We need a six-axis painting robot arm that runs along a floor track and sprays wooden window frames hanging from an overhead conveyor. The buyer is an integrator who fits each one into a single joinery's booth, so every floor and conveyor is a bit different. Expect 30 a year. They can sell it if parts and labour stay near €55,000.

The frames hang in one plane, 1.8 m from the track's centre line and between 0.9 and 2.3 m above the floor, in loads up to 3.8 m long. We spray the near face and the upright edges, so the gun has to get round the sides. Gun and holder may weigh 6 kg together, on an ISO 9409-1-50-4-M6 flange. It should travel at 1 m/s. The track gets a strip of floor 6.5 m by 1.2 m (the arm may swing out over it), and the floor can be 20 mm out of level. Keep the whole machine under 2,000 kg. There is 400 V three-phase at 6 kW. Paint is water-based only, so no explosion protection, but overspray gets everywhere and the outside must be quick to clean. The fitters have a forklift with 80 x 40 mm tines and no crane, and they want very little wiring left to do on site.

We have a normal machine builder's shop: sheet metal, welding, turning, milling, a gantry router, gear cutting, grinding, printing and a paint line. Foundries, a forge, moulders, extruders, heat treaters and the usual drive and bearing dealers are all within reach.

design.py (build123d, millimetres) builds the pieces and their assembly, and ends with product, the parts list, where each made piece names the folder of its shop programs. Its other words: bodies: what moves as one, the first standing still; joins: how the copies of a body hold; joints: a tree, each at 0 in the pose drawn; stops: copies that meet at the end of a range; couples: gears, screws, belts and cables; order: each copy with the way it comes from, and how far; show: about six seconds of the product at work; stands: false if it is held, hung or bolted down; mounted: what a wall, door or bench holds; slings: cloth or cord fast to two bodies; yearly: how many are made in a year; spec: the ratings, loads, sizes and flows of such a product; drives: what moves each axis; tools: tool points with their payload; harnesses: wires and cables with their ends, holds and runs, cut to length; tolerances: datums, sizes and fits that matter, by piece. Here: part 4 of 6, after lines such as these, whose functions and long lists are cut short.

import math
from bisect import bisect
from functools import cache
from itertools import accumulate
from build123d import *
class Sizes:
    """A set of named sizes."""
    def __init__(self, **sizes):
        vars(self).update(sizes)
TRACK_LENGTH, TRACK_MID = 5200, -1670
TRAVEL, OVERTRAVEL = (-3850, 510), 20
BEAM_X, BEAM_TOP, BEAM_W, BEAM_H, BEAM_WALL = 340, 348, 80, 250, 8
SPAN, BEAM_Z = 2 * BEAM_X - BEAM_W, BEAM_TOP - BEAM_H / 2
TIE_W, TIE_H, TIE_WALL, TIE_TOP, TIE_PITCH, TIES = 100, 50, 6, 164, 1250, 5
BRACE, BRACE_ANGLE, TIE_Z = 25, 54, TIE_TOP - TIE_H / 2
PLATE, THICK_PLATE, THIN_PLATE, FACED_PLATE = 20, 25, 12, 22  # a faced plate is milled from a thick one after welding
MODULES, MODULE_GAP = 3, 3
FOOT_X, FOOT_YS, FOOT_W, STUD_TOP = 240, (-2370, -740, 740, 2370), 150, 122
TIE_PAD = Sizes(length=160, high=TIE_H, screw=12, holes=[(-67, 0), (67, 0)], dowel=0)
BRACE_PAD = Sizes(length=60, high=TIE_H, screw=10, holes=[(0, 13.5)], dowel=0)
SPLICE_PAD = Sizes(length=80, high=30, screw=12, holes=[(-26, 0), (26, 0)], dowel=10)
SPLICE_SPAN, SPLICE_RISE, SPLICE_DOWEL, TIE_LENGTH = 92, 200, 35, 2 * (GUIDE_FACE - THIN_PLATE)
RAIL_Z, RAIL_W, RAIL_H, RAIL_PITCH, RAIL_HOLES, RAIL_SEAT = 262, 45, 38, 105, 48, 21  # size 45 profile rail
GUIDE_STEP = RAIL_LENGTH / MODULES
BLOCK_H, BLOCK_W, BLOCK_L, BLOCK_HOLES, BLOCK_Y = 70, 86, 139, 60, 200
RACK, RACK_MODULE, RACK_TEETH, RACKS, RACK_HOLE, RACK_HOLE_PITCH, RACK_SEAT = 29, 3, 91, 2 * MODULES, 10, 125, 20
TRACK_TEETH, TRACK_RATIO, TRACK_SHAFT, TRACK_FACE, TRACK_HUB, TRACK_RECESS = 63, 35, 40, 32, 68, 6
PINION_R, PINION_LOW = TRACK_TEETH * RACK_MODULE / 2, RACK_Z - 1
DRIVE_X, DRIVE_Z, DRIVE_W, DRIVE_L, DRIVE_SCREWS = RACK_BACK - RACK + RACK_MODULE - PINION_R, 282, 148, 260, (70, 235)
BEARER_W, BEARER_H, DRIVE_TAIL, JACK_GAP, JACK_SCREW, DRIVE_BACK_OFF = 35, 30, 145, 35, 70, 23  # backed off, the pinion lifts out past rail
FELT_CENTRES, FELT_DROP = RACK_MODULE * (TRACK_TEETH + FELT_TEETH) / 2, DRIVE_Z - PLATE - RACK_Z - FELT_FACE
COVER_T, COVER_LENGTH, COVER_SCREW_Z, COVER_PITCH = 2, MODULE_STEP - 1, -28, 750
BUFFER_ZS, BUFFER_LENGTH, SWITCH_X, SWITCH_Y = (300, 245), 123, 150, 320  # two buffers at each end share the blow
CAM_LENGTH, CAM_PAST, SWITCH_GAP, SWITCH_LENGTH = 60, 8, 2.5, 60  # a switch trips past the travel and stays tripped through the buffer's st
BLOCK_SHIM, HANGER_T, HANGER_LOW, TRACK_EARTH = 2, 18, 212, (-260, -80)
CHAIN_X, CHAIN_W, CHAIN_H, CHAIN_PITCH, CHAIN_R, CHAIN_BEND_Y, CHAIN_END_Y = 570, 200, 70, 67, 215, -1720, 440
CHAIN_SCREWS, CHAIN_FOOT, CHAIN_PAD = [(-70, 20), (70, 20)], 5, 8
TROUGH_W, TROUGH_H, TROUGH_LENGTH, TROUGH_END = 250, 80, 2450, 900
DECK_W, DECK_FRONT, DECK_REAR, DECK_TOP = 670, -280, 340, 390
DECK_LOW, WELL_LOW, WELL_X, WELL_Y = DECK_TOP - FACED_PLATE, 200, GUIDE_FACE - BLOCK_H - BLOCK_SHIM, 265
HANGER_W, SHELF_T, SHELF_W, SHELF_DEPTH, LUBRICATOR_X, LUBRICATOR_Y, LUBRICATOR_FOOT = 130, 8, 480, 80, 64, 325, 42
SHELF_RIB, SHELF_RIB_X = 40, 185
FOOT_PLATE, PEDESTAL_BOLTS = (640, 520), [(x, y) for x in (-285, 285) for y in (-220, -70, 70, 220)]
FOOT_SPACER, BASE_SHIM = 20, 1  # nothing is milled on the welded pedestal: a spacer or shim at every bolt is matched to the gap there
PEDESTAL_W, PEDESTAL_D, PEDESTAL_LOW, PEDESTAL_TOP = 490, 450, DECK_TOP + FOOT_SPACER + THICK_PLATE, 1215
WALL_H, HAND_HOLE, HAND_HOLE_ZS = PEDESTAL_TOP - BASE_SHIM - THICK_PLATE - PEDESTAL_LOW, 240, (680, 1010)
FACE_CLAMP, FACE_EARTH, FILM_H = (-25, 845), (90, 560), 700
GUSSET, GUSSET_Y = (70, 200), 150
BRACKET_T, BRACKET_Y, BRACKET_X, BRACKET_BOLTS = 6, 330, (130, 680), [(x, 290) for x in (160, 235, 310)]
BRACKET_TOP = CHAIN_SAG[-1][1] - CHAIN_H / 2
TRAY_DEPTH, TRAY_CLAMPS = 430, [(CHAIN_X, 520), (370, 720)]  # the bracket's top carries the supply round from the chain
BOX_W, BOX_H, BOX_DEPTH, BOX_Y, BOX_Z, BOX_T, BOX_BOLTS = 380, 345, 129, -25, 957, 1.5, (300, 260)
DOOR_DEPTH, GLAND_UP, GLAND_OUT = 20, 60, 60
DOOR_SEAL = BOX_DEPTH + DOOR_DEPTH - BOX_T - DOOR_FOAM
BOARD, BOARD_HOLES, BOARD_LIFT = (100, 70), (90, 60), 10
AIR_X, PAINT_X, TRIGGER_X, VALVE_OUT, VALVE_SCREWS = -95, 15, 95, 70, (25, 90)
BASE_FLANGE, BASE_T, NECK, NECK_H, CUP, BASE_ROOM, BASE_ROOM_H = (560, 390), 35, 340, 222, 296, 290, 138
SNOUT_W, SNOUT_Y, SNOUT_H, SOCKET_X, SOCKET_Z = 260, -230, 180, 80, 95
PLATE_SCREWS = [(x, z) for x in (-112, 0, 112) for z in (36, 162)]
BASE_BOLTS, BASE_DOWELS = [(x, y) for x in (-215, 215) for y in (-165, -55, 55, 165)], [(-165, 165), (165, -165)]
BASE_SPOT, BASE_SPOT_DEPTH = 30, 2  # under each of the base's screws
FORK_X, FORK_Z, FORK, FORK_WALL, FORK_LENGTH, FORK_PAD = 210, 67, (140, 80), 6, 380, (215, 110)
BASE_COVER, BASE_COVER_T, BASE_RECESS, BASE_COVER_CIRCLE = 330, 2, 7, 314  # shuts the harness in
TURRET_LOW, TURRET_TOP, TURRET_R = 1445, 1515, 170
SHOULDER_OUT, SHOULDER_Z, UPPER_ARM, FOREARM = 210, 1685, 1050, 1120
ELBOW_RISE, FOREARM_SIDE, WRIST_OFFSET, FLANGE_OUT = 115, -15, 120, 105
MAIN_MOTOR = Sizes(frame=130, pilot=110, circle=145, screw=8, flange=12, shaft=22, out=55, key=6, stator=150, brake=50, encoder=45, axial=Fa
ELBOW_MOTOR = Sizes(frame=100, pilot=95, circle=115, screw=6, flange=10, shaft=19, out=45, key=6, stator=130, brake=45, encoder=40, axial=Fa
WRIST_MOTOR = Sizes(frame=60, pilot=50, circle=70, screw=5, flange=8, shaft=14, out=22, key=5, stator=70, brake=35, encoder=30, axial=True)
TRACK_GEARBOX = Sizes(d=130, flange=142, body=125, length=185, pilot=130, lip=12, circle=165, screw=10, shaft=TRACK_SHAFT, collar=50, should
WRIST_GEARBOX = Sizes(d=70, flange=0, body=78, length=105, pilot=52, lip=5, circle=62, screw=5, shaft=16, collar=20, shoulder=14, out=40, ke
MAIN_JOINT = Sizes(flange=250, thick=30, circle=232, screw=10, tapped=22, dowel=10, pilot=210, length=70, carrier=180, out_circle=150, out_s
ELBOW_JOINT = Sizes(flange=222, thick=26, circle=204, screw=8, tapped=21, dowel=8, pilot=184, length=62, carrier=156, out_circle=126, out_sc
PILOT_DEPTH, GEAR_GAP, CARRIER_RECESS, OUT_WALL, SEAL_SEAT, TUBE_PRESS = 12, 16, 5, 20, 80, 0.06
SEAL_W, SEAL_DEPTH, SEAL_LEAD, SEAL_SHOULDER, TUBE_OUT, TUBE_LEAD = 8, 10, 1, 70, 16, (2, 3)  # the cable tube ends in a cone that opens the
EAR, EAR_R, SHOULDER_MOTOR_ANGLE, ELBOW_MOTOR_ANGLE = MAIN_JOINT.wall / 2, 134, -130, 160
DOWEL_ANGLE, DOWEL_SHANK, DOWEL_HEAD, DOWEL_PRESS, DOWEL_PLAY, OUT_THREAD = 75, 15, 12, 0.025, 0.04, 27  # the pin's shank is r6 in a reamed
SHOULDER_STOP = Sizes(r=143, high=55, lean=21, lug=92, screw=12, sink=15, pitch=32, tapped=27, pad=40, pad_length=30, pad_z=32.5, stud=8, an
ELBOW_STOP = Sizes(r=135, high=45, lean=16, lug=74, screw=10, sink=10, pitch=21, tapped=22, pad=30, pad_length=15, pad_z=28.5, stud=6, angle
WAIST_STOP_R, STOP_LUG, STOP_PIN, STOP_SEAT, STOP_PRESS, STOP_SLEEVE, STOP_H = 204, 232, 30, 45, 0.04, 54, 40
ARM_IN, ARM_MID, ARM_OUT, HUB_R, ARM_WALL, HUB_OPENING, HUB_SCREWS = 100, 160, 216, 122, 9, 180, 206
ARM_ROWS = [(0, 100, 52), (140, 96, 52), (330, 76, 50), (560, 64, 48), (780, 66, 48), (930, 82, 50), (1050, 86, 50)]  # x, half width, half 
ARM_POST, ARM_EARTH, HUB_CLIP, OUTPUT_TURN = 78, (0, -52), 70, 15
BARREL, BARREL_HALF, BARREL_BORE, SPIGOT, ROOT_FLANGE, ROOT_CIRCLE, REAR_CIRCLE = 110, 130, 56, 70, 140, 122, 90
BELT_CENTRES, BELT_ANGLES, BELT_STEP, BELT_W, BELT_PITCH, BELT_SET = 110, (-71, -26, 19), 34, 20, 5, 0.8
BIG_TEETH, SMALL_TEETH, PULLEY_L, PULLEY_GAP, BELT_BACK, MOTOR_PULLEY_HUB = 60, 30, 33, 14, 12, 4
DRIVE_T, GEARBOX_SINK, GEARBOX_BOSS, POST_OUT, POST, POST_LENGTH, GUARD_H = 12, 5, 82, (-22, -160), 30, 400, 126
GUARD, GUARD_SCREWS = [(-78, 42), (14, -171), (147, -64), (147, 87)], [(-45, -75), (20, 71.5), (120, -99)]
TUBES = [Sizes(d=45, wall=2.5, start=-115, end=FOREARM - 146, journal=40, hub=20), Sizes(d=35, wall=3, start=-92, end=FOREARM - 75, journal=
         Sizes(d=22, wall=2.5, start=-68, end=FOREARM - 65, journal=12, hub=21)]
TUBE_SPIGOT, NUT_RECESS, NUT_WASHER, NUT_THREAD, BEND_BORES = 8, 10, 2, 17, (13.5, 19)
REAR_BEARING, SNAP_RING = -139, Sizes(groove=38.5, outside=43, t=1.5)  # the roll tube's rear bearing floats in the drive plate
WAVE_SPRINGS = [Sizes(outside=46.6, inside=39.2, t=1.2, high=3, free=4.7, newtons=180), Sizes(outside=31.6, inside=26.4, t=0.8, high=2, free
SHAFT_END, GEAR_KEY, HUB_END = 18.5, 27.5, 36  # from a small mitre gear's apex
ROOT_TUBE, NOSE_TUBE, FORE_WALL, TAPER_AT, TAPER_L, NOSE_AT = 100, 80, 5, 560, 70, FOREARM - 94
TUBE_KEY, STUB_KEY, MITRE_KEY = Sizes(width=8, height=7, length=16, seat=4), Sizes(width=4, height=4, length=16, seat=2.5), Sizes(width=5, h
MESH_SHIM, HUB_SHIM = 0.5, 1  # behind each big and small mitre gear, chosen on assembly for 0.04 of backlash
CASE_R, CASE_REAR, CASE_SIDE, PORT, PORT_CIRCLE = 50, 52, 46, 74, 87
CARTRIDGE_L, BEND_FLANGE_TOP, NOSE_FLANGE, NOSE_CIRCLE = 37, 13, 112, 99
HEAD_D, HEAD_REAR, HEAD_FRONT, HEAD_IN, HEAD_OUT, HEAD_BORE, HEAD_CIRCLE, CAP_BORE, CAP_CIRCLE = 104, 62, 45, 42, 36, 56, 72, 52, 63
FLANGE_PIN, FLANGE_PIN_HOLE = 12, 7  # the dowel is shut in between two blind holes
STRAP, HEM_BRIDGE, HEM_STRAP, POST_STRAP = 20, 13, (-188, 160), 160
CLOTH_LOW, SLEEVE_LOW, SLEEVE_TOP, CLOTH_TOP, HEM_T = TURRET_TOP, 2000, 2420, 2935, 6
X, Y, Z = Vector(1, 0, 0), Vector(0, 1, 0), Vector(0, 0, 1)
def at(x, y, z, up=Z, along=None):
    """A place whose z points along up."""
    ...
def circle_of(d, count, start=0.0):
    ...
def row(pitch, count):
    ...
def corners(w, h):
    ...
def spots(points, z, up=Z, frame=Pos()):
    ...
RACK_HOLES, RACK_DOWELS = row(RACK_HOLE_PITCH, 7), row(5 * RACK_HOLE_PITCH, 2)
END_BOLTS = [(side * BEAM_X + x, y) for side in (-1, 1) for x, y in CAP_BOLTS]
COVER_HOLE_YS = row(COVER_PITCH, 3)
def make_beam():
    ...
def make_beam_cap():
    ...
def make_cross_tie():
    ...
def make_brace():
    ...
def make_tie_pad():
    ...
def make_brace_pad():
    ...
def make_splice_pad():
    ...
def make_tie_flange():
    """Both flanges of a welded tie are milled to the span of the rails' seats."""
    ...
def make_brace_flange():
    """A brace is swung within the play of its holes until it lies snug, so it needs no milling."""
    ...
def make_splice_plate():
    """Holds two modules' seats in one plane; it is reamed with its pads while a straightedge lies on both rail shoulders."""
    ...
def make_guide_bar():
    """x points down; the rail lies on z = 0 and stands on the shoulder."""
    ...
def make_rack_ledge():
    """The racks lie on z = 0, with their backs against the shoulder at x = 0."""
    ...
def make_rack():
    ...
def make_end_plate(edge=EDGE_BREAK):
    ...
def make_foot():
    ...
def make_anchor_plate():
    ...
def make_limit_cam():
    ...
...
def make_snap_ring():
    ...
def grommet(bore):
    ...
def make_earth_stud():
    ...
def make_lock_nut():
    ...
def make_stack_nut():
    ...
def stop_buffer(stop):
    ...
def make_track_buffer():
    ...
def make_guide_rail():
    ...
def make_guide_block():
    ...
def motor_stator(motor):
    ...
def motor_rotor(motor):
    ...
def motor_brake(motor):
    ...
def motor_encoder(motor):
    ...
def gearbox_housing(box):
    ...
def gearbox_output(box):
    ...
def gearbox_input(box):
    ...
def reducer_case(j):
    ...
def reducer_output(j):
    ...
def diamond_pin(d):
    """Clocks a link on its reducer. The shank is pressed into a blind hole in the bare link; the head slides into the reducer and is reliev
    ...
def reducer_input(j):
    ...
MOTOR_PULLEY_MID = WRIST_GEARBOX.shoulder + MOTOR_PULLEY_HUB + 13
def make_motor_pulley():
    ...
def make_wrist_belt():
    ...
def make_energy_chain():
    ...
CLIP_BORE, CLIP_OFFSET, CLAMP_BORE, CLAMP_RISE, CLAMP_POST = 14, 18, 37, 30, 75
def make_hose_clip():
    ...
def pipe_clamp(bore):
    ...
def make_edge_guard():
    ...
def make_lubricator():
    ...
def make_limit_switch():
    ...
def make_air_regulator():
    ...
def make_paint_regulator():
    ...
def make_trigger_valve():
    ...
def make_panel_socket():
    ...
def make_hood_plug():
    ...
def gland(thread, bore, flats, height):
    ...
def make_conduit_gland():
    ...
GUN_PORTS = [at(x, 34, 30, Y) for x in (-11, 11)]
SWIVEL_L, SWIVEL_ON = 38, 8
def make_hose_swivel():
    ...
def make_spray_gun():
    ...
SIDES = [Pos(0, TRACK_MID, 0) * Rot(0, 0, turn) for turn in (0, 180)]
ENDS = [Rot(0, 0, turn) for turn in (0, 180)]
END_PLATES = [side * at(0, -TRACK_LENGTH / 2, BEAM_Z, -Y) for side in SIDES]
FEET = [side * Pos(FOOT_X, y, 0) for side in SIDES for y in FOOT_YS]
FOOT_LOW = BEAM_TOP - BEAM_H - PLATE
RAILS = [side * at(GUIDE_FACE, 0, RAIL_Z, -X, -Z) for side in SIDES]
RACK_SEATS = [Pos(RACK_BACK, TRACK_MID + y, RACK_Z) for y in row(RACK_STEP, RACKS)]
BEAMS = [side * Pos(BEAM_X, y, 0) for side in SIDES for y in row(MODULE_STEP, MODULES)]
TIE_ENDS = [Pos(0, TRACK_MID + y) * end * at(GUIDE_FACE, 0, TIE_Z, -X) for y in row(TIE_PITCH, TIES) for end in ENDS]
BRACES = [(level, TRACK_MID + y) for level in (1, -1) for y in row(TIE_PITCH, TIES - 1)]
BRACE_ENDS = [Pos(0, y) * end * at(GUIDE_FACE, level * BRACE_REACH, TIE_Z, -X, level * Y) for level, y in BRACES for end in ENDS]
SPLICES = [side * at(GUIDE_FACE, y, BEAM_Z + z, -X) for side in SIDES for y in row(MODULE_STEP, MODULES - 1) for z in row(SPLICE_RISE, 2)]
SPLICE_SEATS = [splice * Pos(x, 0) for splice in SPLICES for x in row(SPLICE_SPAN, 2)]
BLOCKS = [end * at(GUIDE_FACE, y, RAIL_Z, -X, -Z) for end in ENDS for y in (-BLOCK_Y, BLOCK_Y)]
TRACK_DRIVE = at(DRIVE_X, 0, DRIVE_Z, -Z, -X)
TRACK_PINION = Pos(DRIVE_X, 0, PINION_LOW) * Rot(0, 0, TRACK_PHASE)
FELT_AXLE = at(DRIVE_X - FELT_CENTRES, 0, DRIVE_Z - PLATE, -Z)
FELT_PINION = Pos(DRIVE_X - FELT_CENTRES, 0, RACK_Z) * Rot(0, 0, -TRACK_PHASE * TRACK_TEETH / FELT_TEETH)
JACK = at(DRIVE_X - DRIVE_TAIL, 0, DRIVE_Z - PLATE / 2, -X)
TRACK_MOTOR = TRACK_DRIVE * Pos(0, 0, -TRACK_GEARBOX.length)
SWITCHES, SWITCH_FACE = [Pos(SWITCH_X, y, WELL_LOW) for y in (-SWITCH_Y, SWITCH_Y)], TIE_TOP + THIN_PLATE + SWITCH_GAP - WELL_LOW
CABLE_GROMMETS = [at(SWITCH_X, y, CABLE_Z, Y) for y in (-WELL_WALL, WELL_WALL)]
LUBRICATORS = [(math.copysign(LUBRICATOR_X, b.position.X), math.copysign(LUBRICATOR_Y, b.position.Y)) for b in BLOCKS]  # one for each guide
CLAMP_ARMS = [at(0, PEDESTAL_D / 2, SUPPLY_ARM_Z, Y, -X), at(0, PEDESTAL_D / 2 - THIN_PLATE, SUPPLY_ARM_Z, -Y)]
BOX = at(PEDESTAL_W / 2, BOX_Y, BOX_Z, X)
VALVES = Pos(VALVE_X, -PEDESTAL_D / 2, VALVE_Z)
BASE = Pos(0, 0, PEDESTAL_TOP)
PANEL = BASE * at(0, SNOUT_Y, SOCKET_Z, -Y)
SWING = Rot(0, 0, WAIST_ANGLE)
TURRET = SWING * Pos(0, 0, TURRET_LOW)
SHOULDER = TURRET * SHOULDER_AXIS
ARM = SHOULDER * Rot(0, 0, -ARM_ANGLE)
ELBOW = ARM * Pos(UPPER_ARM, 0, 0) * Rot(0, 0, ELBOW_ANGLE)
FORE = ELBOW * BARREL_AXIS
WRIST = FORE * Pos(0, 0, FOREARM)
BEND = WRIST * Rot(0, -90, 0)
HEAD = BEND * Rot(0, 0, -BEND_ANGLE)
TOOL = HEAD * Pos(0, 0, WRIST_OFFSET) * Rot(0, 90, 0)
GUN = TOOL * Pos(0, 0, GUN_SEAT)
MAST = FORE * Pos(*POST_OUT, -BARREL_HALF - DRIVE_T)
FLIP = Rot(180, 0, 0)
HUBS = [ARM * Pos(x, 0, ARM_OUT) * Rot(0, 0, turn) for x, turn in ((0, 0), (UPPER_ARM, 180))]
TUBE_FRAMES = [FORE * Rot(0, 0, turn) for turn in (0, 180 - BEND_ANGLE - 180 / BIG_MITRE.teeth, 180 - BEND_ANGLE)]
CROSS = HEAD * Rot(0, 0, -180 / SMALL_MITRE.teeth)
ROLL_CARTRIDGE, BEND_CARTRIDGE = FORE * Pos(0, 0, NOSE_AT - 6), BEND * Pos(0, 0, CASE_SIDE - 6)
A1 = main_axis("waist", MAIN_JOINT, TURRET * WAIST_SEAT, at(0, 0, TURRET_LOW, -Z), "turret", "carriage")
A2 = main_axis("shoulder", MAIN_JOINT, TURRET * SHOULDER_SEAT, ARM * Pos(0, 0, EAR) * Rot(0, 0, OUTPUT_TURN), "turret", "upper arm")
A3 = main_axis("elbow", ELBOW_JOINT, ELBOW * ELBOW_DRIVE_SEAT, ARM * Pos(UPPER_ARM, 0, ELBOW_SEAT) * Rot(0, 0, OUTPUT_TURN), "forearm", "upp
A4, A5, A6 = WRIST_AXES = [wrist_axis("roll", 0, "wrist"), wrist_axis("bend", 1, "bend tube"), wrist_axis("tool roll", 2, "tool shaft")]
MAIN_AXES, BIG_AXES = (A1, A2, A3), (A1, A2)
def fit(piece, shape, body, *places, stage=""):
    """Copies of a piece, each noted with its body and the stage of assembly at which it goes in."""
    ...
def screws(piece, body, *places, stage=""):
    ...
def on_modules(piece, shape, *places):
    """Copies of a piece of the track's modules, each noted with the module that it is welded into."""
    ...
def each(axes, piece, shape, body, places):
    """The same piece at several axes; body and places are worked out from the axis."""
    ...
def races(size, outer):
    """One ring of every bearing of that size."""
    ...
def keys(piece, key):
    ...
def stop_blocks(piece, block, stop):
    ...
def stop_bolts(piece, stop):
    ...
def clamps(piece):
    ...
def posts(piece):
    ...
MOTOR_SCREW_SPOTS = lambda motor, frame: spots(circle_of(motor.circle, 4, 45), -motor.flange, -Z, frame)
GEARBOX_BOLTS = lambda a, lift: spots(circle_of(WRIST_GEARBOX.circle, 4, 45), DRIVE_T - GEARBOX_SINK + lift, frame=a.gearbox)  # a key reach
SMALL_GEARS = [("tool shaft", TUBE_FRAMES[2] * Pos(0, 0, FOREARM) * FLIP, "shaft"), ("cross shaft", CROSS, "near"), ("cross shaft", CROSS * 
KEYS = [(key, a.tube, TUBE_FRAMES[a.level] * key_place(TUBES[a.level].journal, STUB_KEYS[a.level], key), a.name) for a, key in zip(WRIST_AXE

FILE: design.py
KEYS += [(MITRE_KEY, body, place * key_place(15, GEAR_KEY, MITRE_KEY), stage) for body, place, stage in SMALL_GEARS]
MAIN_MOTORS = [Sizes(name="track", carrier="carriage", motor=TRACK_MOTOR, rotor=TRACK_MOTOR), A1, A2]
HUB_FLOORS = [hub * Pos(0, 0, ARM_FLOOR - ARM_HIGH) for hub in HUBS]
ACROSS = Rot(0, 0, -90)
CABLE_CLAMPS = {  # the clamp, its post, its body and the seat; the cables run along the seat's y
    "moving": ("Supply clamp", None, "carriage", Pos(*TRAY_CLAMPS[0], BRACKET_TOP)), "deck": ("Supply clamp", None, "carriage", Pos(*TRAY_CLAMPS[1], BRACKET_TOP) * ACROSS),
    "rear": ("Supply clamp", None, "carriage", CLAMP_ARMS[0] * ARM_CLAMP), "inside": ("Supply clamp", None, "carriage", CLAMP_ARMS[1] * ARM_CLAMP),
    "pedestal": ("Supply clamp", None, "carriage", at(FACE_CLAMP[0], THIN_PLATE - PEDESTAL_D / 2, FACE_CLAMP[1], Y)),
    "base": ("Waist clamp", "Short clamp post", "carriage", BASE * at(*BASE_POST, CARRIER_SEAT - OUT_WALL, -Z) * Rot(0, 0, -15)),
    "turret": ("Waist clamp", "Clamp post", "turret", TURRET * Pos(*TURRET_POST, TURRET_H)), "ear": ("Arm clamp", "Long clamp post", "turret", SHOULDER * at(*EAR_POST, -EAR, -Z)),
    "shoulder": ("Arm clamp", "Short clamp post", "upper arm", HUB_FLOORS[0] * Pos(ARM_POST, 0) * ACROSS), "arm": ("Arm clamp", "Short clamp post", "upper arm", HUB_FLOORS[1] * Pos(ARM_POST, 0) * ACROSS),
    "elbow": ("Arm clamp", "Long clamp post", "forearm", ELBOW * at(*ELBOW_POST, ELBOW_BACK, -Z) * ACROSS)}
EARTH_STUDS = {"track": ("track", END_PLATES[1] * Pos(*TRACK_EARTH, PLATE)), "pedestal": ("carriage", at(-FACE_EARTH[0], PEDESTAL_D / 2, FACE_EARTH[1], Y)), "arm": ("upper arm", HUB_FLOORS[0] * Pos(*ARM_EARTH))}
STOPS = [(SHOULDER_STOP, "turret", TURRET * TURRET_STOP), *[(stop, "upper arm", ARM * Pos(0, 0, ARM_MID) * place) for stop, place in ARM_STOPS], (ELBOW_STOP, "forearm", ELBOW * HOUSING_STOP)]
TUBE_MOUTHS = lambda a: [a.seat * at(0, 0, -a.joint.wall, -Z), a.seat * Pos(0, 0, a.joint.length + TUBE_OUT)]
OUTPUT_SCREWS = lambda a, lift=0: spots(circle_of(a.joint.out_circle, 12), a.joint.length + OUT_WALL + lift, frame=a.output)

OUTPUT_DOWEL = lambda a: [a.output * Rot(0, 0, DOWEL_ANGLE) * Pos(a.joint.out_circle / 2, 0, a.joint.length) * FLIP]
HOSE_CLIPS = [hub * Pos(HUB_CLIP, -CLIP_OFFSET, 6.8) for hub in HUBS]
FOREARM_CLIPS = [MAST * POST_CLIP, *[FORE * seat for seat in BOSS_SEATS]]
RELIEF_PLUG = lambda a: [a.output * Pos(0, 0, a.joint.length) * grease_outlet(a.joint, NECK / 2 + 1 if a is A1 else HUB_R)]
SPRING_SEATS = [a.pulley * at(0, 0, depth - PULLEY_L, -Z) for a, (_, depth) in zip((A4, A5), PULLEY_SEATS)]
carrier, turned = (lambda a: a.carrier), (lambda a: a.turned)
rotor, gear, pulley, forearm = (lambda a: a.name + " rotor"), (lambda a: a.name + " gear"), (lambda a: a.name + " pulley"), (lambda a: "forearm")

if __name__ == "__main__":
    small_gear, washer, shim = make_small_mitre_gear(), ring(18, 6.4, 1.6), ring(21, 15, HUB_SHIM)
    nut, end_bolt, earth_stud = hexagon(30, 18, 20), hexagon(24, 10, shank=16, length=40), make_earth_stud()
    assembly = Compound(children=[
        *on_modules("Beam", make_beam(), *[b * Pos(0, 0, BEAM_Z) for b in BEAMS]),  # Beam
        *fit("Cross tie", make_cross_tie(), "track", *[Pos(0, TRACK_MID + y, TIE_Z) for y in row(TIE_PITCH, TIES)]),  # Cross tie
        *fit("Brace", make_brace(), "track", *[Pos(0, y, TIE_Z + level * BRACE / 2) * Rot(0, 90 - 90 * level, 0) * Rot(0, 0, BRACE_ANGLE) for level, y in BRACES]),  # Brace
        *on_modules("Beam cap", make_beam_cap(), *[s * at(BEAM_X, end * (TRACK_LENGTH / 2 - PLATE), BEAM_Z, end * Y) for s in SIDES for end in (-1, 1)]),  # Beam cap
        *on_modules("Guide bar", make_guide_bar(), *[r * Pos(0, y) for r in RAILS for y in row(GUIDE_STEP, MODULES)]),  # Guide bar
        *on_modules("Rack ledge", make_rack_ledge(), *RACK_SEATS),  # Rack ledge
        *on_modules("Tie pad", make_tie_pad(), *TIE_ENDS),  # Tie pad
        *on_modules("Brace pad", make_brace_pad(), *BRACE_ENDS),  # Brace pad
        *on_modules("Splice pad", make_splice_pad(), *SPLICE_SEATS),  # Splice pad
        *fit("Tie flange", make_tie_flange(), "track", *TIE_ENDS),  # Tie flange
        *fit("Brace flange", make_brace_flange(), "track", *BRACE_ENDS),  # Brace flange
        *fit("Splice plate", make_splice_plate(), "track", *SPLICES),  # Splice plate
        *screws("Tie screw", "track", *[s for end in TIE_ENDS for s in spots(TIE_PAD.holes, THIN_PLATE, frame=end)]),  # Tie screw
        *screws("Brace screw", "track", *[s for end in BRACE_ENDS for s in spots(BRACE_PAD.holes, THIN_PLATE, frame=end)]),  # Brace screw
        *screws("Splice screw", "track", *[s for seat in SPLICE_SEATS for s in spots(SPLICE_PAD.holes, PLATE, frame=seat)]),  # Splice screw
        *fit("Splice dowel", ring(SPLICE_PAD.dowel, 0, SPLICE_DOWEL), "track", *[seat * Pos(0, 0, PLATE - SPLICE_DOWEL) for seat in SPLICE_SEATS]),  # Splice dowel
        *fit("End plate", make_end_plate(), "track", *END_PLATES),  # End plate
        *fit("End bolt", end_bolt, "track", *[s for p in END_PLATES for s in spots(END_BOLTS, PLATE, frame=p)], stage="frame"),  # End bolt
        *on_modules("Foot", make_foot(), *[f * Pos(0, 0, FOOT_LOW) for f in FEET]),  # Foot
        *fit("Limit cam", make_limit_cam(), "track", *[Pos(SWITCH_X, TRACK_MID + y, TIE_TOP) for y in row(TRAVEL[1] - TRAVEL[0] + 2 * (SWITCH_Y + CAM_PAST) + CAM_LENGTH, 2)]),  # Limit cam
        *fit("Anchor plate", make_anchor_plate(), "track", *FEET),  # Anchor plate
        *fit("Levelling stud", make_levelling_stud(), "track", *[f * Pos(0, 0, STUD_TOP) for f in FEET]),  # Levelling stud
        *fit("Levelling nut", nut, "track", *[f * Pos(0, 0, FOOT_LOW - 18) for f in FEET], stage="under"),  # Levelling nut
        *fit("Levelling nut", nut, "track", *[f * Pos(0, 0, FOOT_LOW + PLATE) for f in FEET], stage="over"),  # Levelling nut
        *fit("Rack", make_rack(), "track", *RACK_SEATS),  # Rack
        *screws("Rack screw", "track", *[seat * Pos(-RACK_HOLE, y, RACK_SEAT) for seat in RACK_SEATS for y in RACK_HOLES]),  # Rack screw
        *fit("Rack dowel", ring(8, 0, 40), "track", *[seat * Pos(-RACK_HOLE, y, -15) for seat in RACK_SEATS for y in RACK_DOWELS]),  # Rack dowel
        *fit("Guide rail", make_guide_rail(), "track", *RAILS),  # Guide rail
        *fit("Guide block", make_guide_block(), "carriage", *BLOCKS),  # Guide block
        *screws("Rail screw", "track", *[r * Pos(0, y, RAIL_SEAT) for r in RAILS for y in row(RAIL_PITCH, RAIL_HOLES)]),  # Rail screw
        *fit("Track buffer", make_track_buffer(), "track", *[s * at(0, -TRACK_LENGTH / 2, z, Y) for z in BUFFER_ZS for s in SIDES]),  # Track buffer
        *fit("Guide cover", make_guide_cover(), "track", *[b * Pos(0, 0, BEAM_TOP) for b in BEAMS]),  # Guide cover
        *screws("Cover screw", "track", *[b * at(BEAM_W / 2 + COVER_T, y, BEAM_TOP + COVER_SCREW_Z, X) for b in BEAMS for y in COVER_HOLE_YS], stage="track"),  # Cover screw
        *fit("Chain trough", make_chain_trough(), "track", *[Pos(CHAIN_X, TROUGH_END - TROUGH_LENGTH - y, 0) for y in row(TROUGH_LENGTH, 2)]),  # Chain trough
        *fit("Energy chain", make_energy_chain(), "track", Pos(CHAIN_X, 0, 0)),  # Energy chain
        *fit("Chain pad", make_chain_pad(), "track", Pos(CHAIN_X, CHAIN_END_Y, 3)),  # Chain pad
        *screws("Sheet screw", "track", *spots(CHAIN_SCREWS, 3 + CHAIN_PAD + CHAIN_FOOT, frame=Pos(CHAIN_X, CHAIN_END_Y)), stage="chain"),  # Sheet screw
        *screws("Sheet screw", "carriage", *spots(CHAIN_SCREWS, BRACKET_TOP + CHAIN_FOOT, frame=Pos(CHAIN_X, CHAIN_END_Y)), stage="chain"),  # Sheet screw
        *fit("Deck", make_deck(), "carriage", Pos(0, 0, DECK_LOW)),  # Deck
        *fit("Block hanger", make_block_hanger(), "carriage", *[b * Pos(0, 0, BLOCK_H + BLOCK_SHIM) * Rot(0, 0, 90) for b in BLOCKS]),  # Block hanger
        *fit("Block shim", make_block_shim(), "carriage", *[b * Pos(0, 0, BLOCK_H) for b in BLOCKS]),  # Block shim
        *fit("Buffer rib", make_buffer_rib(), "carriage", *[e * at(THIN_PLATE / 2, -WELL_Y, DECK_LOW, -X) for e in ENDS]),  # Buffer rib
        *fit("Cable grommet", grommet(5), "carriage", *CABLE_GROMMETS),  # Cable grommet
        *fit("Cross plate", make_cross_plate(), "carriage", *[e * at(0, -WELL_Y, WELL_LOW, -Y) for e in ENDS]),  # Cross plate
        *fit("Shelf", make_shelf(), "carriage", *[e * Pos(0, WELL_Y + THIN_PLATE, WELL_LOW) for e in ENDS[::-1]]),  # Shelf
        *fit("Shelf rib", make_shelf_rib(), "carriage", *[e * at(x - SHELF_T / 2, WELL_Y + THIN_PLATE, WELL_LOW + SHELF_T, X) for e in ENDS[::-1] for x in (-SHELF_RIB_X, SHELF_RIB_X)]),  # Shelf rib
        *fit("Drive bearer", make_drive_bearer(), "carriage", *[Pos(0, y, DRIVE_Z - PLATE) for y in row(DRIVE_SCREWS[1], 2)]),  # Drive bearer
        *fit("Jack bar", make_jack_bar(), "carriage", Pos(JACK.position - X * JACK_GAP)),  # Jack bar
        *fit("Jack screw", hexagon(16, 6.4, shank=10, length=JACK_SCREW), "carriage", JACK * Pos(0, 0, JACK_SCREW)),  # Jack screw
        *fit("Jack nut", hexagon(16, 8.4, 10), "carriage", JACK * Pos(0, 0, JACK_GAP + PLATE)),  # Jack nut
        *screws("Block screw", "carriage", *[s for b in BLOCKS for s in spots(corners(BLOCK_HOLES, BLOCK_HOLES), BLOCK_H + BLOCK_SHIM + HANGER_T, frame=b)]),  # Block screw
        *fit("Drive plate", make_drive_plate(), "carriage", Pos(DRIVE_X, 0, DRIVE_Z - PLATE)),  # Drive plate
        *screws("Drive screw", "carriage", *spots(circle_of(TRACK_GEARBOX.circle, 4, 45), PLATE, frame=TRACK_DRIVE), stage="gearbox"),  # Drive screw
        *fit("Drive washer", ring(20, 10.5, 2), "carriage", *spots(corners(*DRIVE_SCREWS), 0, -Z, TRACK_DRIVE)),  # Drive washer
        *screws("Drive screw", "carriage", *spots(corners(*DRIVE_SCREWS), -2, -Z, TRACK_DRIVE), stage="plate"),  # Drive screw
        *fit("Track gearbox housing", gearbox_housing(TRACK_GEARBOX), "carriage", TRACK_DRIVE, stage="track"),  # Track gearbox housing
        *fit("Track gearbox output", gearbox_output(TRACK_GEARBOX), "track pinion", TRACK_PINION * Pos(0, 0, DRIVE_Z - PINION_LOW) * FLIP, stage="track"),  # Track gearbox output
        *fit("Track gearbox input", gearbox_input(TRACK_GEARBOX), "track rotor", TRACK_DRIVE, stage="track"),  # Track gearbox input
        *fit("Track pinion", make_track_pinion(), "track pinion", TRACK_PINION),  # Track pinion
        *fit("Pinion washer", ring(56, 17.5, 5), "track pinion", TRACK_PINION * at(0, 0, TRACK_RECESS, -Z)),  # Pinion washer
        *fit("End bolt", end_bolt, "track pinion", TRACK_PINION * at(0, 0, TRACK_RECESS - 5, -Z), stage="pinion"),  # End bolt
        *fit("Lubricator", make_lubricator(), "carriage", *spots(LUBRICATORS, WELL_LOW + SHELF_T)),  # Lubricator
        *fit("Pinion lubricator", make_lubricator(), "carriage", Pos(DRIVE_X - FELT_CENTRES, 0, DRIVE_Z)),  # Pinion lubricator
        *fit("Felt axle", make_felt_axle(), "carriage", FELT_AXLE),  # Felt axle
        *fit("Felt pinion", make_felt_pinion(), "felt pinion", FELT_PINION),  # Felt pinion
        *fit("Limit switch", make_limit_switch(), "carriage", *[s * Pos(0, 0, SWITCH_FACE) for s in SWITCHES]),  # Limit switch
        *fit("Switch nut", hexagon(18, 6, 12), "carriage", *[s * Pos(0, 0, SHELF_T) for s in SWITCHES], *[s * FLIP for s in SWITCHES]),  # Switch nut
        *fit("Chain bracket", make_chain_bracket(), "carriage", Pos(0, BRACKET_Y, DECK_TOP)),  # Chain bracket
        *screws("Bracket screw", "carriage", *spots(BRACKET_BOLTS, DECK_TOP + BRACKET_T)),  # Bracket screw
        *fit("Foot spacer", make_foot_spacer(), "carriage", *spots(PEDESTAL_BOLTS, DECK_TOP)),  # Foot spacer
        *fit("Pedestal foot", make_pedestal_foot(), "carriage", Pos(0, 0, DECK_TOP + FOOT_SPACER)),  # Pedestal foot
        *fit("Pedestal face", make_pedestal_face(), "carriage", *[e * at(0, THIN_PLATE - PEDESTAL_D / 2, PEDESTAL_LOW, -Y) for e in ENDS]),  # Pedestal face
        *fit("Pedestal side", make_pedestal_side(), "carriage", *[at(x, 0, PEDESTAL_LOW, X) for x in (-PEDESTAL_W / 2, PEDESTAL_W / 2 - THIN_PLATE)]),  # Pedestal side
        *fit("Gusset", make_gusset(), "carriage", *[e * at(PEDESTAL_W / 2, y + THIN_PLATE / 2, PEDESTAL_LOW, -Y) for e in ENDS[::-1] for y in (-GUSSET_Y, GUSSET_Y)]),  # Gusset
        *fit("Pedestal top", make_pedestal_top(), "carriage", Pos(0, 0, PEDESTAL_LOW + WALL_H)),  # Pedestal top
        *fit("Base shim", make_base_shim(), "carriage", *spots(BASE_BOLTS, PEDESTAL_TOP - BASE_SHIM)),  # Base shim
        *fit("Clamp arm", make_clamp_arm(), "carriage", *CLAMP_ARMS),  # Clamp arm
        *fit("Edge guard", make_edge_guard(), "carriage", *[at(0, side * (PEDESTAL_D - THIN_PLATE) / 2, z, -Y) for side, z in zip((1, -1), HAND_HOLE_ZS)]),  # Edge guard
        *fit("Pedestal washer", ring(37, 21, 3), "carriage", *spots(PEDESTAL_BOLTS, PEDESTAL_LOW)),  # Pedestal washer
        *fit("Pedestal bolt", hexagon(30, 12.5, shank=20, length=70), "carriage", *spots(PEDESTAL_BOLTS, PEDESTAL_LOW + 3)),  # Pedestal bolt
        *fit("Splash film", make_splash_film(), "carriage", Pos(-PEDESTAL_W / 2, -PEDESTAL_D / 2, PEDESTAL_LOW + 10)),  # Splash film
        *fit("Valve bracket", make_valve_bracket(), "carriage", VALVES),  # Valve bracket
        *screws("Sheet screw", "carriage", *[VALVES * at(x, -3, -28, -Y) for x in VALVE_SCREWS], stage="valves"),  # Sheet screw
        *fit("Air regulator", make_air_regulator(), "carriage", VALVES * Pos(AIR_X, -VALVE_OUT)),  # Air regulator
        *fit("Paint regulator", make_paint_regulator(), "carriage", VALVES * Pos(PAINT_X, -VALVE_OUT)),  # Paint regulator
        *fit("Trigger valve", make_trigger_valve(), "carriage", VALVES * Pos(TRIGGER_X, -VALVE_OUT)),  # Trigger valve
        *screws("Valve screw", "carriage", *spots([(x, y - VALVE_OUT) for x in (AIR_X, PAINT_X, TRIGGER_X) for y in (-27, 27)], -3, -Z, VALVES)),  # Valve screw
        *fit("Junction box", make_junction_box(), "carriage", BOX),  # Junction box
        *fit("Mounting plate", make_mounting_plate(), "carriage", BOX * Pos(0, 0, BOX_T)),  # Mounting plate
        *screws("Box screw", "carriage", *spots(corners(*BOX_BOLTS), BOX_T + 6, frame=BOX)),  # Box screw
        *fit("Board spacer", hexagon(5.5, BOARD_LIFT, 3, 3, 5), "carriage", *spots(corners(*BOARD_HOLES), BOX_T + 6, frame=BOX)),  # Board spacer
        *fit("Carriage board", make_carriage_board(), "carriage", BOX * Pos(0, 0, BOX_T + 6 + BOARD_LIFT)),  # Carriage board
        *screws("Board screw", "carriage", *spots(corners(*BOARD_HOLES), BOX_T + 6 + BOARD_LIFT + 1.6, frame=BOX)),  # Board screw
        *fit("Door spacer", hexagon(10, 140, 6, 6, 6), "carriage", *spots(DOOR_SCREWS, BOX_T + 6, frame=BOX)),  # Door spacer
        *fit("Door gasket", make_door_gasket(), "carriage", BOX * Pos(0, 0, DOOR_SEAL)),  # Door gasket
        *fit("Box door", make_box_door(), "carriage", BOX * Pos(0, 0, BOX_DEPTH + DOOR_DEPTH) * FLIP),  # Box door
        *fit("Sealing washer", ring(11, 6.2, 1), "carriage", *spots(DOOR_SCREWS, BOX_DEPTH + DOOR_DEPTH, frame=BOX)),  # Sealing washer
        *screws("Cover screw", "carriage", *spots(DOOR_SCREWS, BOX_DEPTH + DOOR_DEPTH + 1, frame=BOX), stage="door"),  # Cover screw
        *fit("Cable gland", gland(12, 5, 15, 20), "carriage", *[BOX * g for g in BOX_GLANDS]),  # Cable gland
        *fit("Gland nut", hexagon(15, 4, 12), "carriage", *[BOX * g * Pos(0, 0, -BOX_T) * FLIP for g in BOX_GLANDS]),  # Gland nut
        *fit("Conduit gland", make_conduit_gland(), "carriage", BOX * CONDUIT_ENTRY),  # Conduit gland
        *fit("Conduit nut", hexagon(60, 6, 50), "carriage", BOX * CONDUIT_ENTRY * Pos(0, 0, -BOX_T) * FLIP),  # Conduit nut
        *fit("Base", make_base(), "carriage", BASE),  # Base
        *fit("Base cover", make_base_cover(), "carriage", BASE * Pos(0, 0, BASE_RECESS - BASE_COVER_T)),  # Base cover
        *screws("Cover screw", "carriage", *spots(BASE_COVER_SCREWS, BASE_RECESS - BASE_COVER_T, -Z, BASE), stage="base"),  # Cover screw
        *fit("Base dowel", ring(12, 0, 40), "carriage", *spots(BASE_DOWELS, PEDESTAL_TOP - 22)),  # Base dowel
        *screws("Base screw", "carriage", *spots(BASE_BOLTS, BASE_T - BASE_SPOT_DEPTH, frame=BASE)),  # Base screw
        *fit("Fork pocket", make_fork_pocket(), "carriage", *[BASE * e * Pos(FORK_X, 0, FORK_Z + FORK[1] / 2) for e in ENDS]),  # Fork pocket
        *screws("Fork screw", "carriage", *spots(FORK_PADS, FORK_Z + FORK_WALL, frame=BASE)),  # Fork screw
        *fit("Connector plate", make_connector_plate(), "carriage", PANEL),  # Connector plate
        *screws("Plate screw", "carriage", *spots([(x, z - SOCKET_Z) for x, z in PLATE_SCREWS], 6, frame=PANEL), stage="base"),  # Plate screw
        *fit("Conduit post", hexagon(13, CLAMP_POST, 8, 8, 16), "carriage", PANEL * Pos(*PANEL_POST, 6)),  # Conduit post
        *fit("Conduit clamp", pipe_clamp(CLAMP_BORE), "carriage", PANEL * Pos(*PANEL_POST, 6 + CLAMP_POST)),  # Conduit clamp
        *fit("Post nut", hexagon(13, 6.8, 8), "carriage", PANEL * Pos(*PANEL_POST) * FLIP),  # Post nut
        *fit("Panel socket", make_panel_socket(), "carriage", *spots([(-SOCKET_X, 0), (SOCKET_X, 0)], 6, frame=PANEL)),  # Panel socket
        *screws("Socket screw", "carriage", *spots(SOCKET_SCREWS, 11, frame=PANEL)),  # Socket screw
        *fit("Hood plug", make_hood_plug(), "carriage", *spots([(-SOCKET_X, 0), (SOCKET_X, 0)], 34, frame=PANEL)),  # Hood plug
        *fit("Turret", make_turret(), "turret", TURRET),  # Turret
        *fit("Hem plate", make_hem_plate(), "turret", TURRET * Pos(0, 0, TURRET_H)),  # Hem plate
        *screws("Plate screw", "turret", *spots(HEM_SCREWS, TURRET_TOP + HEM_T, frame=SWING), stage="hem"),  # Plate screw
        *each(BIG_AXES, "Main cable tube", make_main_cable_tube(), carrier, lambda a: [a.seat]),  # Main cable tube
        *each(BIG_AXES, "Main tube bush", make_main_tube_bush(), carrier, TUBE_MOUTHS),  # Main tube bush
        *each(BIG_AXES, "Main tube seal", lip_seal(MAIN_JOINT.journal, SEAL_SEAT), turned, lambda a: [a.output * Pos(0, 0, a.joint.length + SEAL_DEPTH - SEAL_W)]),  # Main tube seal
        *each(MAIN_AXES, "Grease nipple", make_grease_nipple(), carrier, lambda a: [a.seat * grease_inlet(a.joint)]),  # Grease nipple
        *each(MAIN_AXES, "Relief plug", make_relief_plug(), turned, RELIEF_PLUG),  # Relief plug
        *each(BIG_AXES, "Main reducer case", reducer_case(MAIN_JOINT), carrier, lambda a: [a.seat]),  # Main reducer case
        *each(BIG_AXES, "Main reducer output", reducer_output(MAIN_JOINT), turned, lambda a: [a.output]),  # Main reducer output
        *each(BIG_AXES, "Main reducer input", reducer_input(MAIN_JOINT), gear, lambda a: [a.seat]),  # Main reducer input
        *each(BIG_AXES, "Main centre gear", make_main_centre_gear(), gear, lambda a: [a.seat * Pos(0, 0, -GEAR_GAP - a.joint.face)]),  # Main centre gear
        *each(BIG_AXES, "Main pinion", make_main_pinion(), rotor, lambda a: [a.pinion]),  # Main pinion
        *each(BIG_AXES, "Main case screw", None, carrier, lambda a: spots(case_screws(a.joint), a.joint.thick, frame=a.seat)),  # Main case screw
        *each(BIG_AXES, "Main output dowel", diamond_pin(MAIN_JOINT.dowel), turned, OUTPUT_DOWEL),  # Main output dowel
        *each([A2], "Main output washer", ring(24, 13, 2.5), turned, OUTPUT_SCREWS),  # Main output washer
        *each(BIG_AXES, "Main output screw", None, turned, lambda a: OUTPUT_SCREWS(a, 2.5 if a is A2 else 0)),  # Main output screw
        *each(MAIN_AXES, "Gear screw", None, gear, lambda a: spots(circle_of(a.joint.sleeve - 12, 6), -GEAR_GAP - a.joint.face, -Z, a.seat)),  # Gear screw
        *each(MAIN_AXES, "Hub set screw", None, rotor, lambda a: [a.pinion * at(-a.joint.motor.shaft / 2 - 5, 0, -a.joint.face - 9, -X)]),  # Hub set screw
        *each(MAIN_MOTORS, "Main motor stator", motor_stator(MAIN_MOTOR), carrier, lambda a: [a.motor]),  # Main motor stator
        *each(MAIN_MOTORS, "Main motor rotor", motor_rotor(MAIN_MOTOR), rotor, lambda a: [a.rotor]),  # Main motor rotor
        *each(MAIN_MOTORS, "Main motor brake", motor_brake(MAIN_MOTOR), carrier, lambda a: [a.motor]),  # Main motor brake
        *each(MAIN_MOTORS, "Main motor encoder", motor_encoder(MAIN_MOTOR), carrier, lambda a: [a.motor]),  # Main motor encoder
        *each(MAIN_MOTORS, "Main motor screw", None, carrier, lambda a: MOTOR_SCREW_SPOTS(MAIN_MOTOR, a.motor)),  # Main motor screw
        *fit("Upper arm", make_upper_arm(), "upper arm", ARM * Pos(0, 0, ARM_MID)),  # Upper arm
        *fit("Hub gasket", make_hub_gasket(), "upper arm", *HUBS),  # Hub gasket
        *fit("Hub cover", make_hub_cover(), "upper arm", *[h * Pos(0, 0, 0.8) for h in HUBS]),  # Hub cover
        *screws("Plate screw", "upper arm", *[s for h in HUBS for s in spots(circle_of(HUB_SCREWS, 6, 30), 6.8, frame=h)], stage="hubs"),  # Plate screw
        *fit("Stop pin", make_stop_pin(), "turret", TURRET * WAIST_STOP),  # Stop pin
        *fit("Stop sleeve", ring(STOP_SLEEVE, STOP_PIN, STOP_H), "turret", TURRET * WAIST_STOP),  # Stop sleeve
        *stop_blocks("Shoulder stop", make_shoulder_stop(), SHOULDER_STOP),  # Shoulder stop
        *stop_bolts("Shoulder stop screw", SHOULDER_STOP),  # Shoulder stop screw
        *fit("Shoulder buffer", stop_buffer(SHOULDER_STOP), "turret", *[TURRET * TURRET_STOP * face for face in stop_faces(SHOULDER_STOP)]),  # Shoulder buffer
        *stop_blocks("Elbow stop", make_elbow_stop(), ELBOW_STOP),  # Elbow stop
        *stop_bolts("Elbow stop screw", ELBOW_STOP),  # Elbow stop screw
        *fit("Elbow buffer", stop_buffer(ELBOW_STOP), "forearm", *[ELBOW * HOUSING_STOP * face for face in stop_faces(ELBOW_STOP)]),  # Elbow buffer
        *fit("Elbow housing", make_elbow_housing(), "forearm", ELBOW),  # Elbow housing
        *each([A3], "Elbow cable tube", make_elbow_cable_tube(), carrier, lambda a: [a.seat]),  # Elbow cable tube
        *each([A3], "Elbow tube bush", make_elbow_tube_bush(), carrier, TUBE_MOUTHS),  # Elbow tube bush
        *each([A3], "Elbow tube seal", lip_seal(ELBOW_JOINT.journal, SEAL_SEAT), turned, lambda a: [a.output * Pos(0, 0, a.joint.length + SEAL_DEPTH - SEAL_W)]),  # Elbow tube seal

        *each([A3], "Elbow reducer case", reducer_case(ELBOW_JOINT), carrier, lambda a: [a.seat]),  # Elbow reducer case
        *each([A3], "Elbow reducer output", reducer_output(ELBOW_JOINT), turned, lambda a: [a.output]),  # Elbow reducer output
        *each([A3], "Elbow reducer input", reducer_input(ELBOW_JOINT), gear, lambda a: [a.seat]),  # Elbow reducer input
        *each([A3], "Elbow centre gear", make_elbow_centre_gear(), gear, lambda a: [a.seat * Pos(0, 0, -GEAR_GAP - a.joint.face)]),  # Elbow centre gear
        *each([A3], "Elbow pinion", make_elbow_pinion(), rotor, lambda a: [a.pinion]),  # Elbow pinion
        *each([A3], "Elbow case screw", None, carrier, lambda a: spots(case_screws(a.joint), a.joint.thick, frame=a.seat)),  # Elbow case screw
        *each([A3], "Elbow output dowel", diamond_pin(ELBOW_JOINT.dowel), turned, OUTPUT_DOWEL),  # Elbow output dowel
        *each([A3], "Elbow output washer", ring(20, 10.5, 2), turned, OUTPUT_SCREWS),  # Elbow output washer
        *each([A3], "Elbow output screw", None, turned, lambda a: OUTPUT_SCREWS(a, 2)),  # Elbow output screw
        *each([A3], "Elbow motor stator", motor_stator(ELBOW_MOTOR), carrier, lambda a: [a.motor]),  # Elbow motor stator
        *each([A3], "Elbow motor rotor", motor_rotor(ELBOW_MOTOR), rotor, lambda a: [a.rotor]),  # Elbow motor rotor
        *each([A3], "Elbow motor brake", motor_brake(ELBOW_MOTOR), carrier, lambda a: [a.motor]),  # Elbow motor brake
        *each([A3], "Elbow motor encoder", motor_encoder(ELBOW_MOTOR), carrier, lambda a: [a.motor]),  # Elbow motor encoder
        *each([A3], "Flange screw", None, carrier, lambda a: MOTOR_SCREW_SPOTS(ELBOW_MOTOR, a.motor)),  # Flange screw
        *fit("Wrist drive plate", make_wrist_drive_plate(), "forearm", FORE * Pos(0, 0, -BARREL_HALF)),  # Wrist drive plate
        *screws("Drive plate screw", "forearm", *spots(circle_of(REAR_CIRCLE, 4, 45), 7 - BARREL_HALF - DRIVE_T, -Z, FORE)),  # Drive plate screw
        *each(WRIST_AXES, "Wrist gearbox housing", gearbox_housing(WRIST_GEARBOX), forearm, lambda a: [a.gearbox]),  # Wrist gearbox housing
        *each(WRIST_AXES, "Wrist gearbox output", gearbox_output(WRIST_GEARBOX), pulley, lambda a: [a.gearbox]),  # Wrist gearbox output
        *each(WRIST_AXES, "Wrist gearbox input", gearbox_input(WRIST_GEARBOX), rotor, lambda a: [a.gearbox]),  # Wrist gearbox input
        *each(WRIST_AXES, "Wrist motor stator", motor_stator(WRIST_MOTOR), forearm, lambda a: [a.motor]),  # Wrist motor stator
        *each(WRIST_AXES, "Wrist motor rotor", motor_rotor(WRIST_MOTOR), rotor, lambda a: [a.motor]),  # Wrist motor rotor
        *each(WRIST_AXES, "Wrist motor brake", motor_brake(WRIST_MOTOR), forearm, lambda a: [a.motor]),  # Wrist motor brake
        *each(WRIST_AXES, "Wrist motor encoder", motor_encoder(WRIST_MOTOR), forearm, lambda a: [a.motor]),  # Wrist motor encoder
        *each(WRIST_AXES, "Wrist motor screw", None, forearm, lambda a: MOTOR_SCREW_SPOTS(WRIST_MOTOR, a.motor)),  # Wrist motor screw
        *each(WRIST_AXES, "Gearbox washer", ring(15, 5.3, 1.2), forearm, lambda a: GEARBOX_BOLTS(a, 0)),  # Gearbox washer
        *each(WRIST_AXES, "Gearbox bolt", None, forearm, lambda a: GEARBOX_BOLTS(a, 1.2)),  # Gearbox bolt
        *each(WRIST_AXES, "Motor pulley", make_motor_pulley(), pulley, lambda a: [a.gearbox]),  # Motor pulley
        *each(WRIST_AXES, "Hub set screw", None, pulley, lambda a: [a.gearbox * at(-WRIST_GEARBOX.shaft / 2 - 5, 0, MOTOR_PULLEY_MID, -X)]),  # Hub set screw
        *each(WRIST_AXES, "Wrist belt", make_wrist_belt(), forearm, lambda a: [FORE * Pos(0, 0, pulley_face(a.level) - BELT_BACK) * Rot(0, 0, BELT_ANGLES[a.level])]),  # Wrist belt
        *fit("Roll pulley", make_roll_pulley(), "wrist", A4.pulley),  # Roll pulley
        *fit("Bend pulley", make_bend_pulley(), "bend tube", A5.pulley),  # Bend pulley
        *fit("Tool pulley", make_tool_pulley(), "tool shaft", A6.pulley),  # Tool pulley
        *each(WRIST_AXES, "Clamp screw", None, lambda a: a.tube, lambda a: [a.pulley * clamp_seat(a.level)]),  # Clamp screw
        *fit("Snap ring", make_snap_ring(), "wrist", FORE * Pos(0, 0, REAR_BEARING - SNAP_RING.t)),  # Snap ring
        *fit("Bend wave spring", wave_spring(WAVE_SPRINGS[0]), "wrist", SPRING_SEATS[0]),  # Bend wave spring
        *fit("Tool wave spring", wave_spring(WAVE_SPRINGS[1]), "bend tube", SPRING_SEATS[1]),  # Tool wave spring
        *fit("Bend pulley shim", ring(35, 25, BELT_STEP - PULLEY_L), "bend tube", A5.pulley),  # Bend pulley shim
        *fit("Tool pulley shim", ring(18, 12, BELT_STEP - PULLEY_L), "tool shaft", A6.pulley),  # Tool pulley shim
        *fit("Stack washer", ring(24, 8.4, NUT_WASHER), "tool shaft", A6.pulley * at(0, 0, NUT_RECESS - PULLEY_L, -Z)),  # Stack washer
        *fit("Stack nut", make_stack_nut(), "tool shaft", A6.pulley * at(0, 0, NUT_RECESS - PULLEY_L - NUT_WASHER, -Z)),  # Stack nut
        *fit("Belt guard", make_belt_guard(), "forearm", FORE * Pos(0, 0, -BARREL_HALF - DRIVE_T)),  # Belt guard
        *screws("Guard screw", "forearm", *spots(GUARD_SCREWS, -BARREL_HALF - DRIVE_T - 5, -Z, FORE)),  # Guard screw
        *fit("Hose post", make_hose_post(), "forearm", MAST),  # Hose post
        *screws("Post screw", "forearm", FORE * Pos(*POST_OUT, -BARREL_HALF)),  # Post screw
        *fit("Root flange", make_root_flange(), "forearm", FORE * Pos(0, 0, BARREL_HALF)),  # Root flange
        *fit("Root tube", make_root_tube(), "forearm", FORE * Pos(0, 0, BARREL_HALF + ROOT_NECK)),  # Root tube
        *fit("Forearm taper", make_forearm_taper(), "forearm", FORE * Pos(0, 0, TAPER_AT)),  # Forearm taper
        *fit("Nose tube", make_nose_tube(), "forearm", FORE * Pos(0, 0, TAPER_AT + TAPER_L)),  # Nose tube
        *fit("Nose flange", make_nose_flange(), "forearm", FORE * Pos(0, 0, NOSE_AT)),  # Nose flange
        *fit("Hose boss", make_hose_boss(), "forearm", *FOREARM_CLIPS[1:]),  # Hose boss
        *screws("Forearm screw", "forearm", *spots(ROOT_SCREWS, BARREL_HALF + ROOT_T, frame=FORE)),  # Forearm screw
        *fit("Roll tube", make_roll_tube(), "wrist", TUBE_FRAMES[0] * Pos(0, 0, TUBES[0].start)),  # Roll tube
        *fit("Roll stub", make_roll_stub(), "wrist", TUBE_FRAMES[0]),  # Roll stub
        *fit("Bend tube", make_bend_tube(), "bend tube", TUBE_FRAMES[1] * Pos(0, 0, TUBES[1].start)),  # Bend tube
        *fit("Bend stub", make_bend_stub(), "bend tube", TUBE_FRAMES[1]),  # Bend stub
        *fit("Tool shaft", make_tool_shaft(), "tool shaft", TUBE_FRAMES[2] * Pos(0, 0, TUBES[2].start)),  # Tool shaft
        *fit("Tool stub", make_tool_stub(), "tool shaft", TUBE_FRAMES[2]),  # Tool stub
        *fit("Gear stub", make_gear_stub(), "tool shaft", SMALL_GEARS[0][1]),  # Gear stub
        *fit("Roll cartridge", make_roll_cartridge(), "forearm", ROLL_CARTRIDGE),  # Roll cartridge
        *screws("Flange screw", "forearm", *spots(circle_of(NOSE_CIRCLE, 6, 30), NOSE_AT - NOSE_T, -Z, FORE), stage="nose"),  # Flange screw
        *fit("Lock nut", make_lock_nut(), "wrist", ROLL_CARTRIDGE * FLIP),  # Lock nut
        *fit("Wrist neck", make_wrist_neck(), "wrist", WRIST),  # Wrist neck
        *fit("Wrist case", make_wrist_case(), "wrist", BEND),  # Wrist case
        *screws("Flange screw", "wrist", *spots(circle_of(PORT_CIRCLE, 4, 45), -60, -Z, WRIST), stage="neck"),  # Flange screw
        *fit("Bend cartridge", make_bend_cartridge(), "wrist", BEND_CARTRIDGE),  # Bend cartridge
        *screws("Wrist screw", "wrist", *spots(circle_of(PORT_CIRCLE, 6, 30), BEND_FLANGE_TOP, frame=BEND_CARTRIDGE), stage="cartridge"),  # Wrist screw
        *fit("Lip seal", lip_seal(55, 68), "forearm", ROLL_CARTRIDGE * Pos(0, 0, 29), stage="roll"),  # Lip seal
        *fit("Lip seal", lip_seal(55, 68), "wrist", BEND_CARTRIDGE * Pos(0, 0, 29), stage="bend"),  # Lip seal
        *fit("Bend drive gear", make_bend_drive_gear(), "bend tube", TUBE_FRAMES[1] * Pos(0, 0, FOREARM) * FLIP),  # Bend drive gear
        *fit("Drive gear shim", make_drive_gear_shim(), "bend tube", WRIST * Pos(0, 0, -40)),  # Drive gear shim
        *fit("Spindle gear shim", make_spindle_gear_shim(), "head", BEND_CARTRIDGE * Pos(0, 0, -MESH_SHIM)),  # Spindle gear shim
        *fit("Bend spindle gear", make_bend_spindle_gear(), "head", HEAD),  # Bend spindle gear
        *fit("Seal sleeve", make_seal_sleeve(), "head", BEND_CARTRIDGE * Pos(0, 0, 28)),  # Seal sleeve
        *fit("Cross shaft", make_cross_shaft(), "cross shaft", CROSS),  # Cross shaft
        *fit("Cross spacer", make_cross_spacer(), "cross shaft", CROSS * Pos(0, 0, CROSS_SPAN[0])),  # Cross spacer
        *fit("Tool spacer", make_tool_spacer(), "tool", TOOL * Pos(0, 0, TOOL_SPAN[0])),  # Tool spacer
        *[c for body, place, stage in SMALL_GEARS for c in fit("Small mitre gear", small_gear, body, place, stage=stage)],  # Small mitre gear
        *[c for body, place, stage in SMALL_GEARS for c in fit("End washer", washer, body, place * at(0, 0, SMALL_DISH, -Z), stage=stage)],  # End washer
        *[c for body, place, stage in SMALL_GEARS for c in screws("Sheet screw", body, place * at(0, 0, SMALL_DISH - 1.6, -Z), stage=stage)],  # Sheet screw
        *[c for body, place, stage in SMALL_GEARS for c in fit("Hub shim", shim, body, place * Pos(0, 0, HUB_END - HUB_SHIM), stage=stage)],  # Hub shim
        *fit("Hub spacer", ring(21, 15, WRIST_OFFSET - HUB_END - SPINDLE_END), "cross shaft", CROSS * Pos(0, 0, SPINDLE_END)),  # Hub spacer
        *keys("Parallel key", MITRE_KEY),  # Parallel key
        *keys("Tube key", TUBE_KEY),  # Tube key
        *keys("Stub key", STUB_KEY),  # Stub key
        *fit("Wrist head", make_wrist_head(), "head", TOOL),  # Wrist head
        *screws("Wrist screw", "head", *spots(circle_of(SPINDLE_CIRCLE, 6), SPINDLE_END + 7, frame=HEAD), stage="head"),  # Wrist screw
        *fit("Head cap", make_head_cap(), "head", TOOL * at(-HEAD_OUT, 0, 0, -X, Z)),  # Head cap
        *screws("Cap screw", "head", *spots(circle_of(CAP_CIRCLE, 3, 60), 5, frame=TOOL * at(-HEAD_OUT, 0, 0, -X, Z))),  # Cap screw
        *fit("Head nose", make_head_nose(), "head", TOOL),  # Head nose
        *screws("Wrist screw", "head", *spots(circle_of(HEAD_CIRCLE, 4, 45), 53, frame=TOOL), stage="nose"),  # Wrist screw
        *fit("Flange seal", ring(35, 20, 7), "head", TOOL * Pos(0, 0, 85)),  # Flange seal
        *fit("Tool flange", make_tool_flange(), "tool", TOOL),  # Tool flange
        *races("6810", outer=True),  # Bearing 6810 outer
        *races("6810", outer=False),  # Bearing 6810 inner
        *races("6808", outer=True),  # Bearing 6808 outer
        *races("6808", outer=False),  # Bearing 6808 inner
        *races("16005", outer=True),  # Bearing 16005 outer
        *races("16005", outer=False),  # Bearing 16005 inner
        *races("6201", outer=True),  # Bearing 6201 outer
        *races("6201", outer=False),  # Bearing 6201 inner
        *races("6002", outer=True),  # Bearing 6002 outer
        *races("6002", outer=False),  # Bearing 6002 inner
        *races("6902", outer=True),  # Bearing 6902 outer
        *races("6902", outer=False),  # Bearing 6902 inner
        *races("6202", outer=True),  # Bearing 6202 outer
        *races("6202", outer=False),  # Bearing 6202 inner
        *fit("Flange dowel", ring(6, 0, FLANGE_PIN), "tool", TOOL * Pos(25, 0, FLANGE_OUT - FLANGE_PIN / 2)),  # Flange dowel
        *fit("Gun holder", make_gun_holder(), "tool", TOOL * Pos(0, 0, FLANGE_OUT)),  # Gun holder
        *screws("Flange screw", "tool", *spots(circle_of(50, 4, 45), FLANGE_OUT + 10, frame=TOOL), stage="tool"),  # Flange screw
        *fit("Spray gun", make_spray_gun(), "tool", GUN),  # Spray gun
        *fit("Hose swivel", make_hose_swivel(), "tool", GUN * GUN_PORTS[0] * Pos(0, 0, -SWIVEL_ON)),  # Hose swivel
        *screws("Large set screw", "tool", GUN * at(0, -19.98, 15, -Y), stage="gun"),  # Large set screw
        *posts("Short clamp post"),  # Short clamp post
        *posts("Clamp post"),  # Clamp post
        *posts("Long clamp post"),  # Long clamp post
        *clamps("Supply clamp"),  # Supply clamp
        *clamps("Waist clamp"),  # Waist clamp
        *clamps("Arm clamp"),  # Arm clamp
        *fit("Short tie post", hexagon(10, 60, 6, 6, 6), "turret", TURRET * at(*HEM_POST, TURRET_H, -Z), stage="hem"),  # Short tie post
        *[c for stage, (body, place) in EARTH_STUDS.items() for c in fit("Earth stud", earth_stud, body, place, stage=stage)],  # Earth stud
        *fit("Hose clip", make_hose_clip(), "upper arm", *HOSE_CLIPS),  # Hose clip
        *fit("Hose clip", make_hose_clip(), "forearm", *FOREARM_CLIPS),  # Hose clip
        *screws("Short screw", "upper arm", *[clip * Pos(0, 0, 1.6) for clip in HOSE_CLIPS], stage="clips"),  # Short screw
        *screws("Short screw", "forearm", *[clip * Pos(0, 0, 1.6) for clip in FOREARM_CLIPS], stage="clips"),  # Short screw
        *fit("Hem strap", make_hem_strap(), "turret", TURRET * at(*HEM_STRAP, TURRET_H + HEM_T / 2, Y)),  # Hem strap
        *fit("Arm strap", make_arm_strap(), "upper arm", ARM * at(ARM_ROWS[3][0] - STRAP / 2, 0, ARM_MID, X)),  # Arm strap
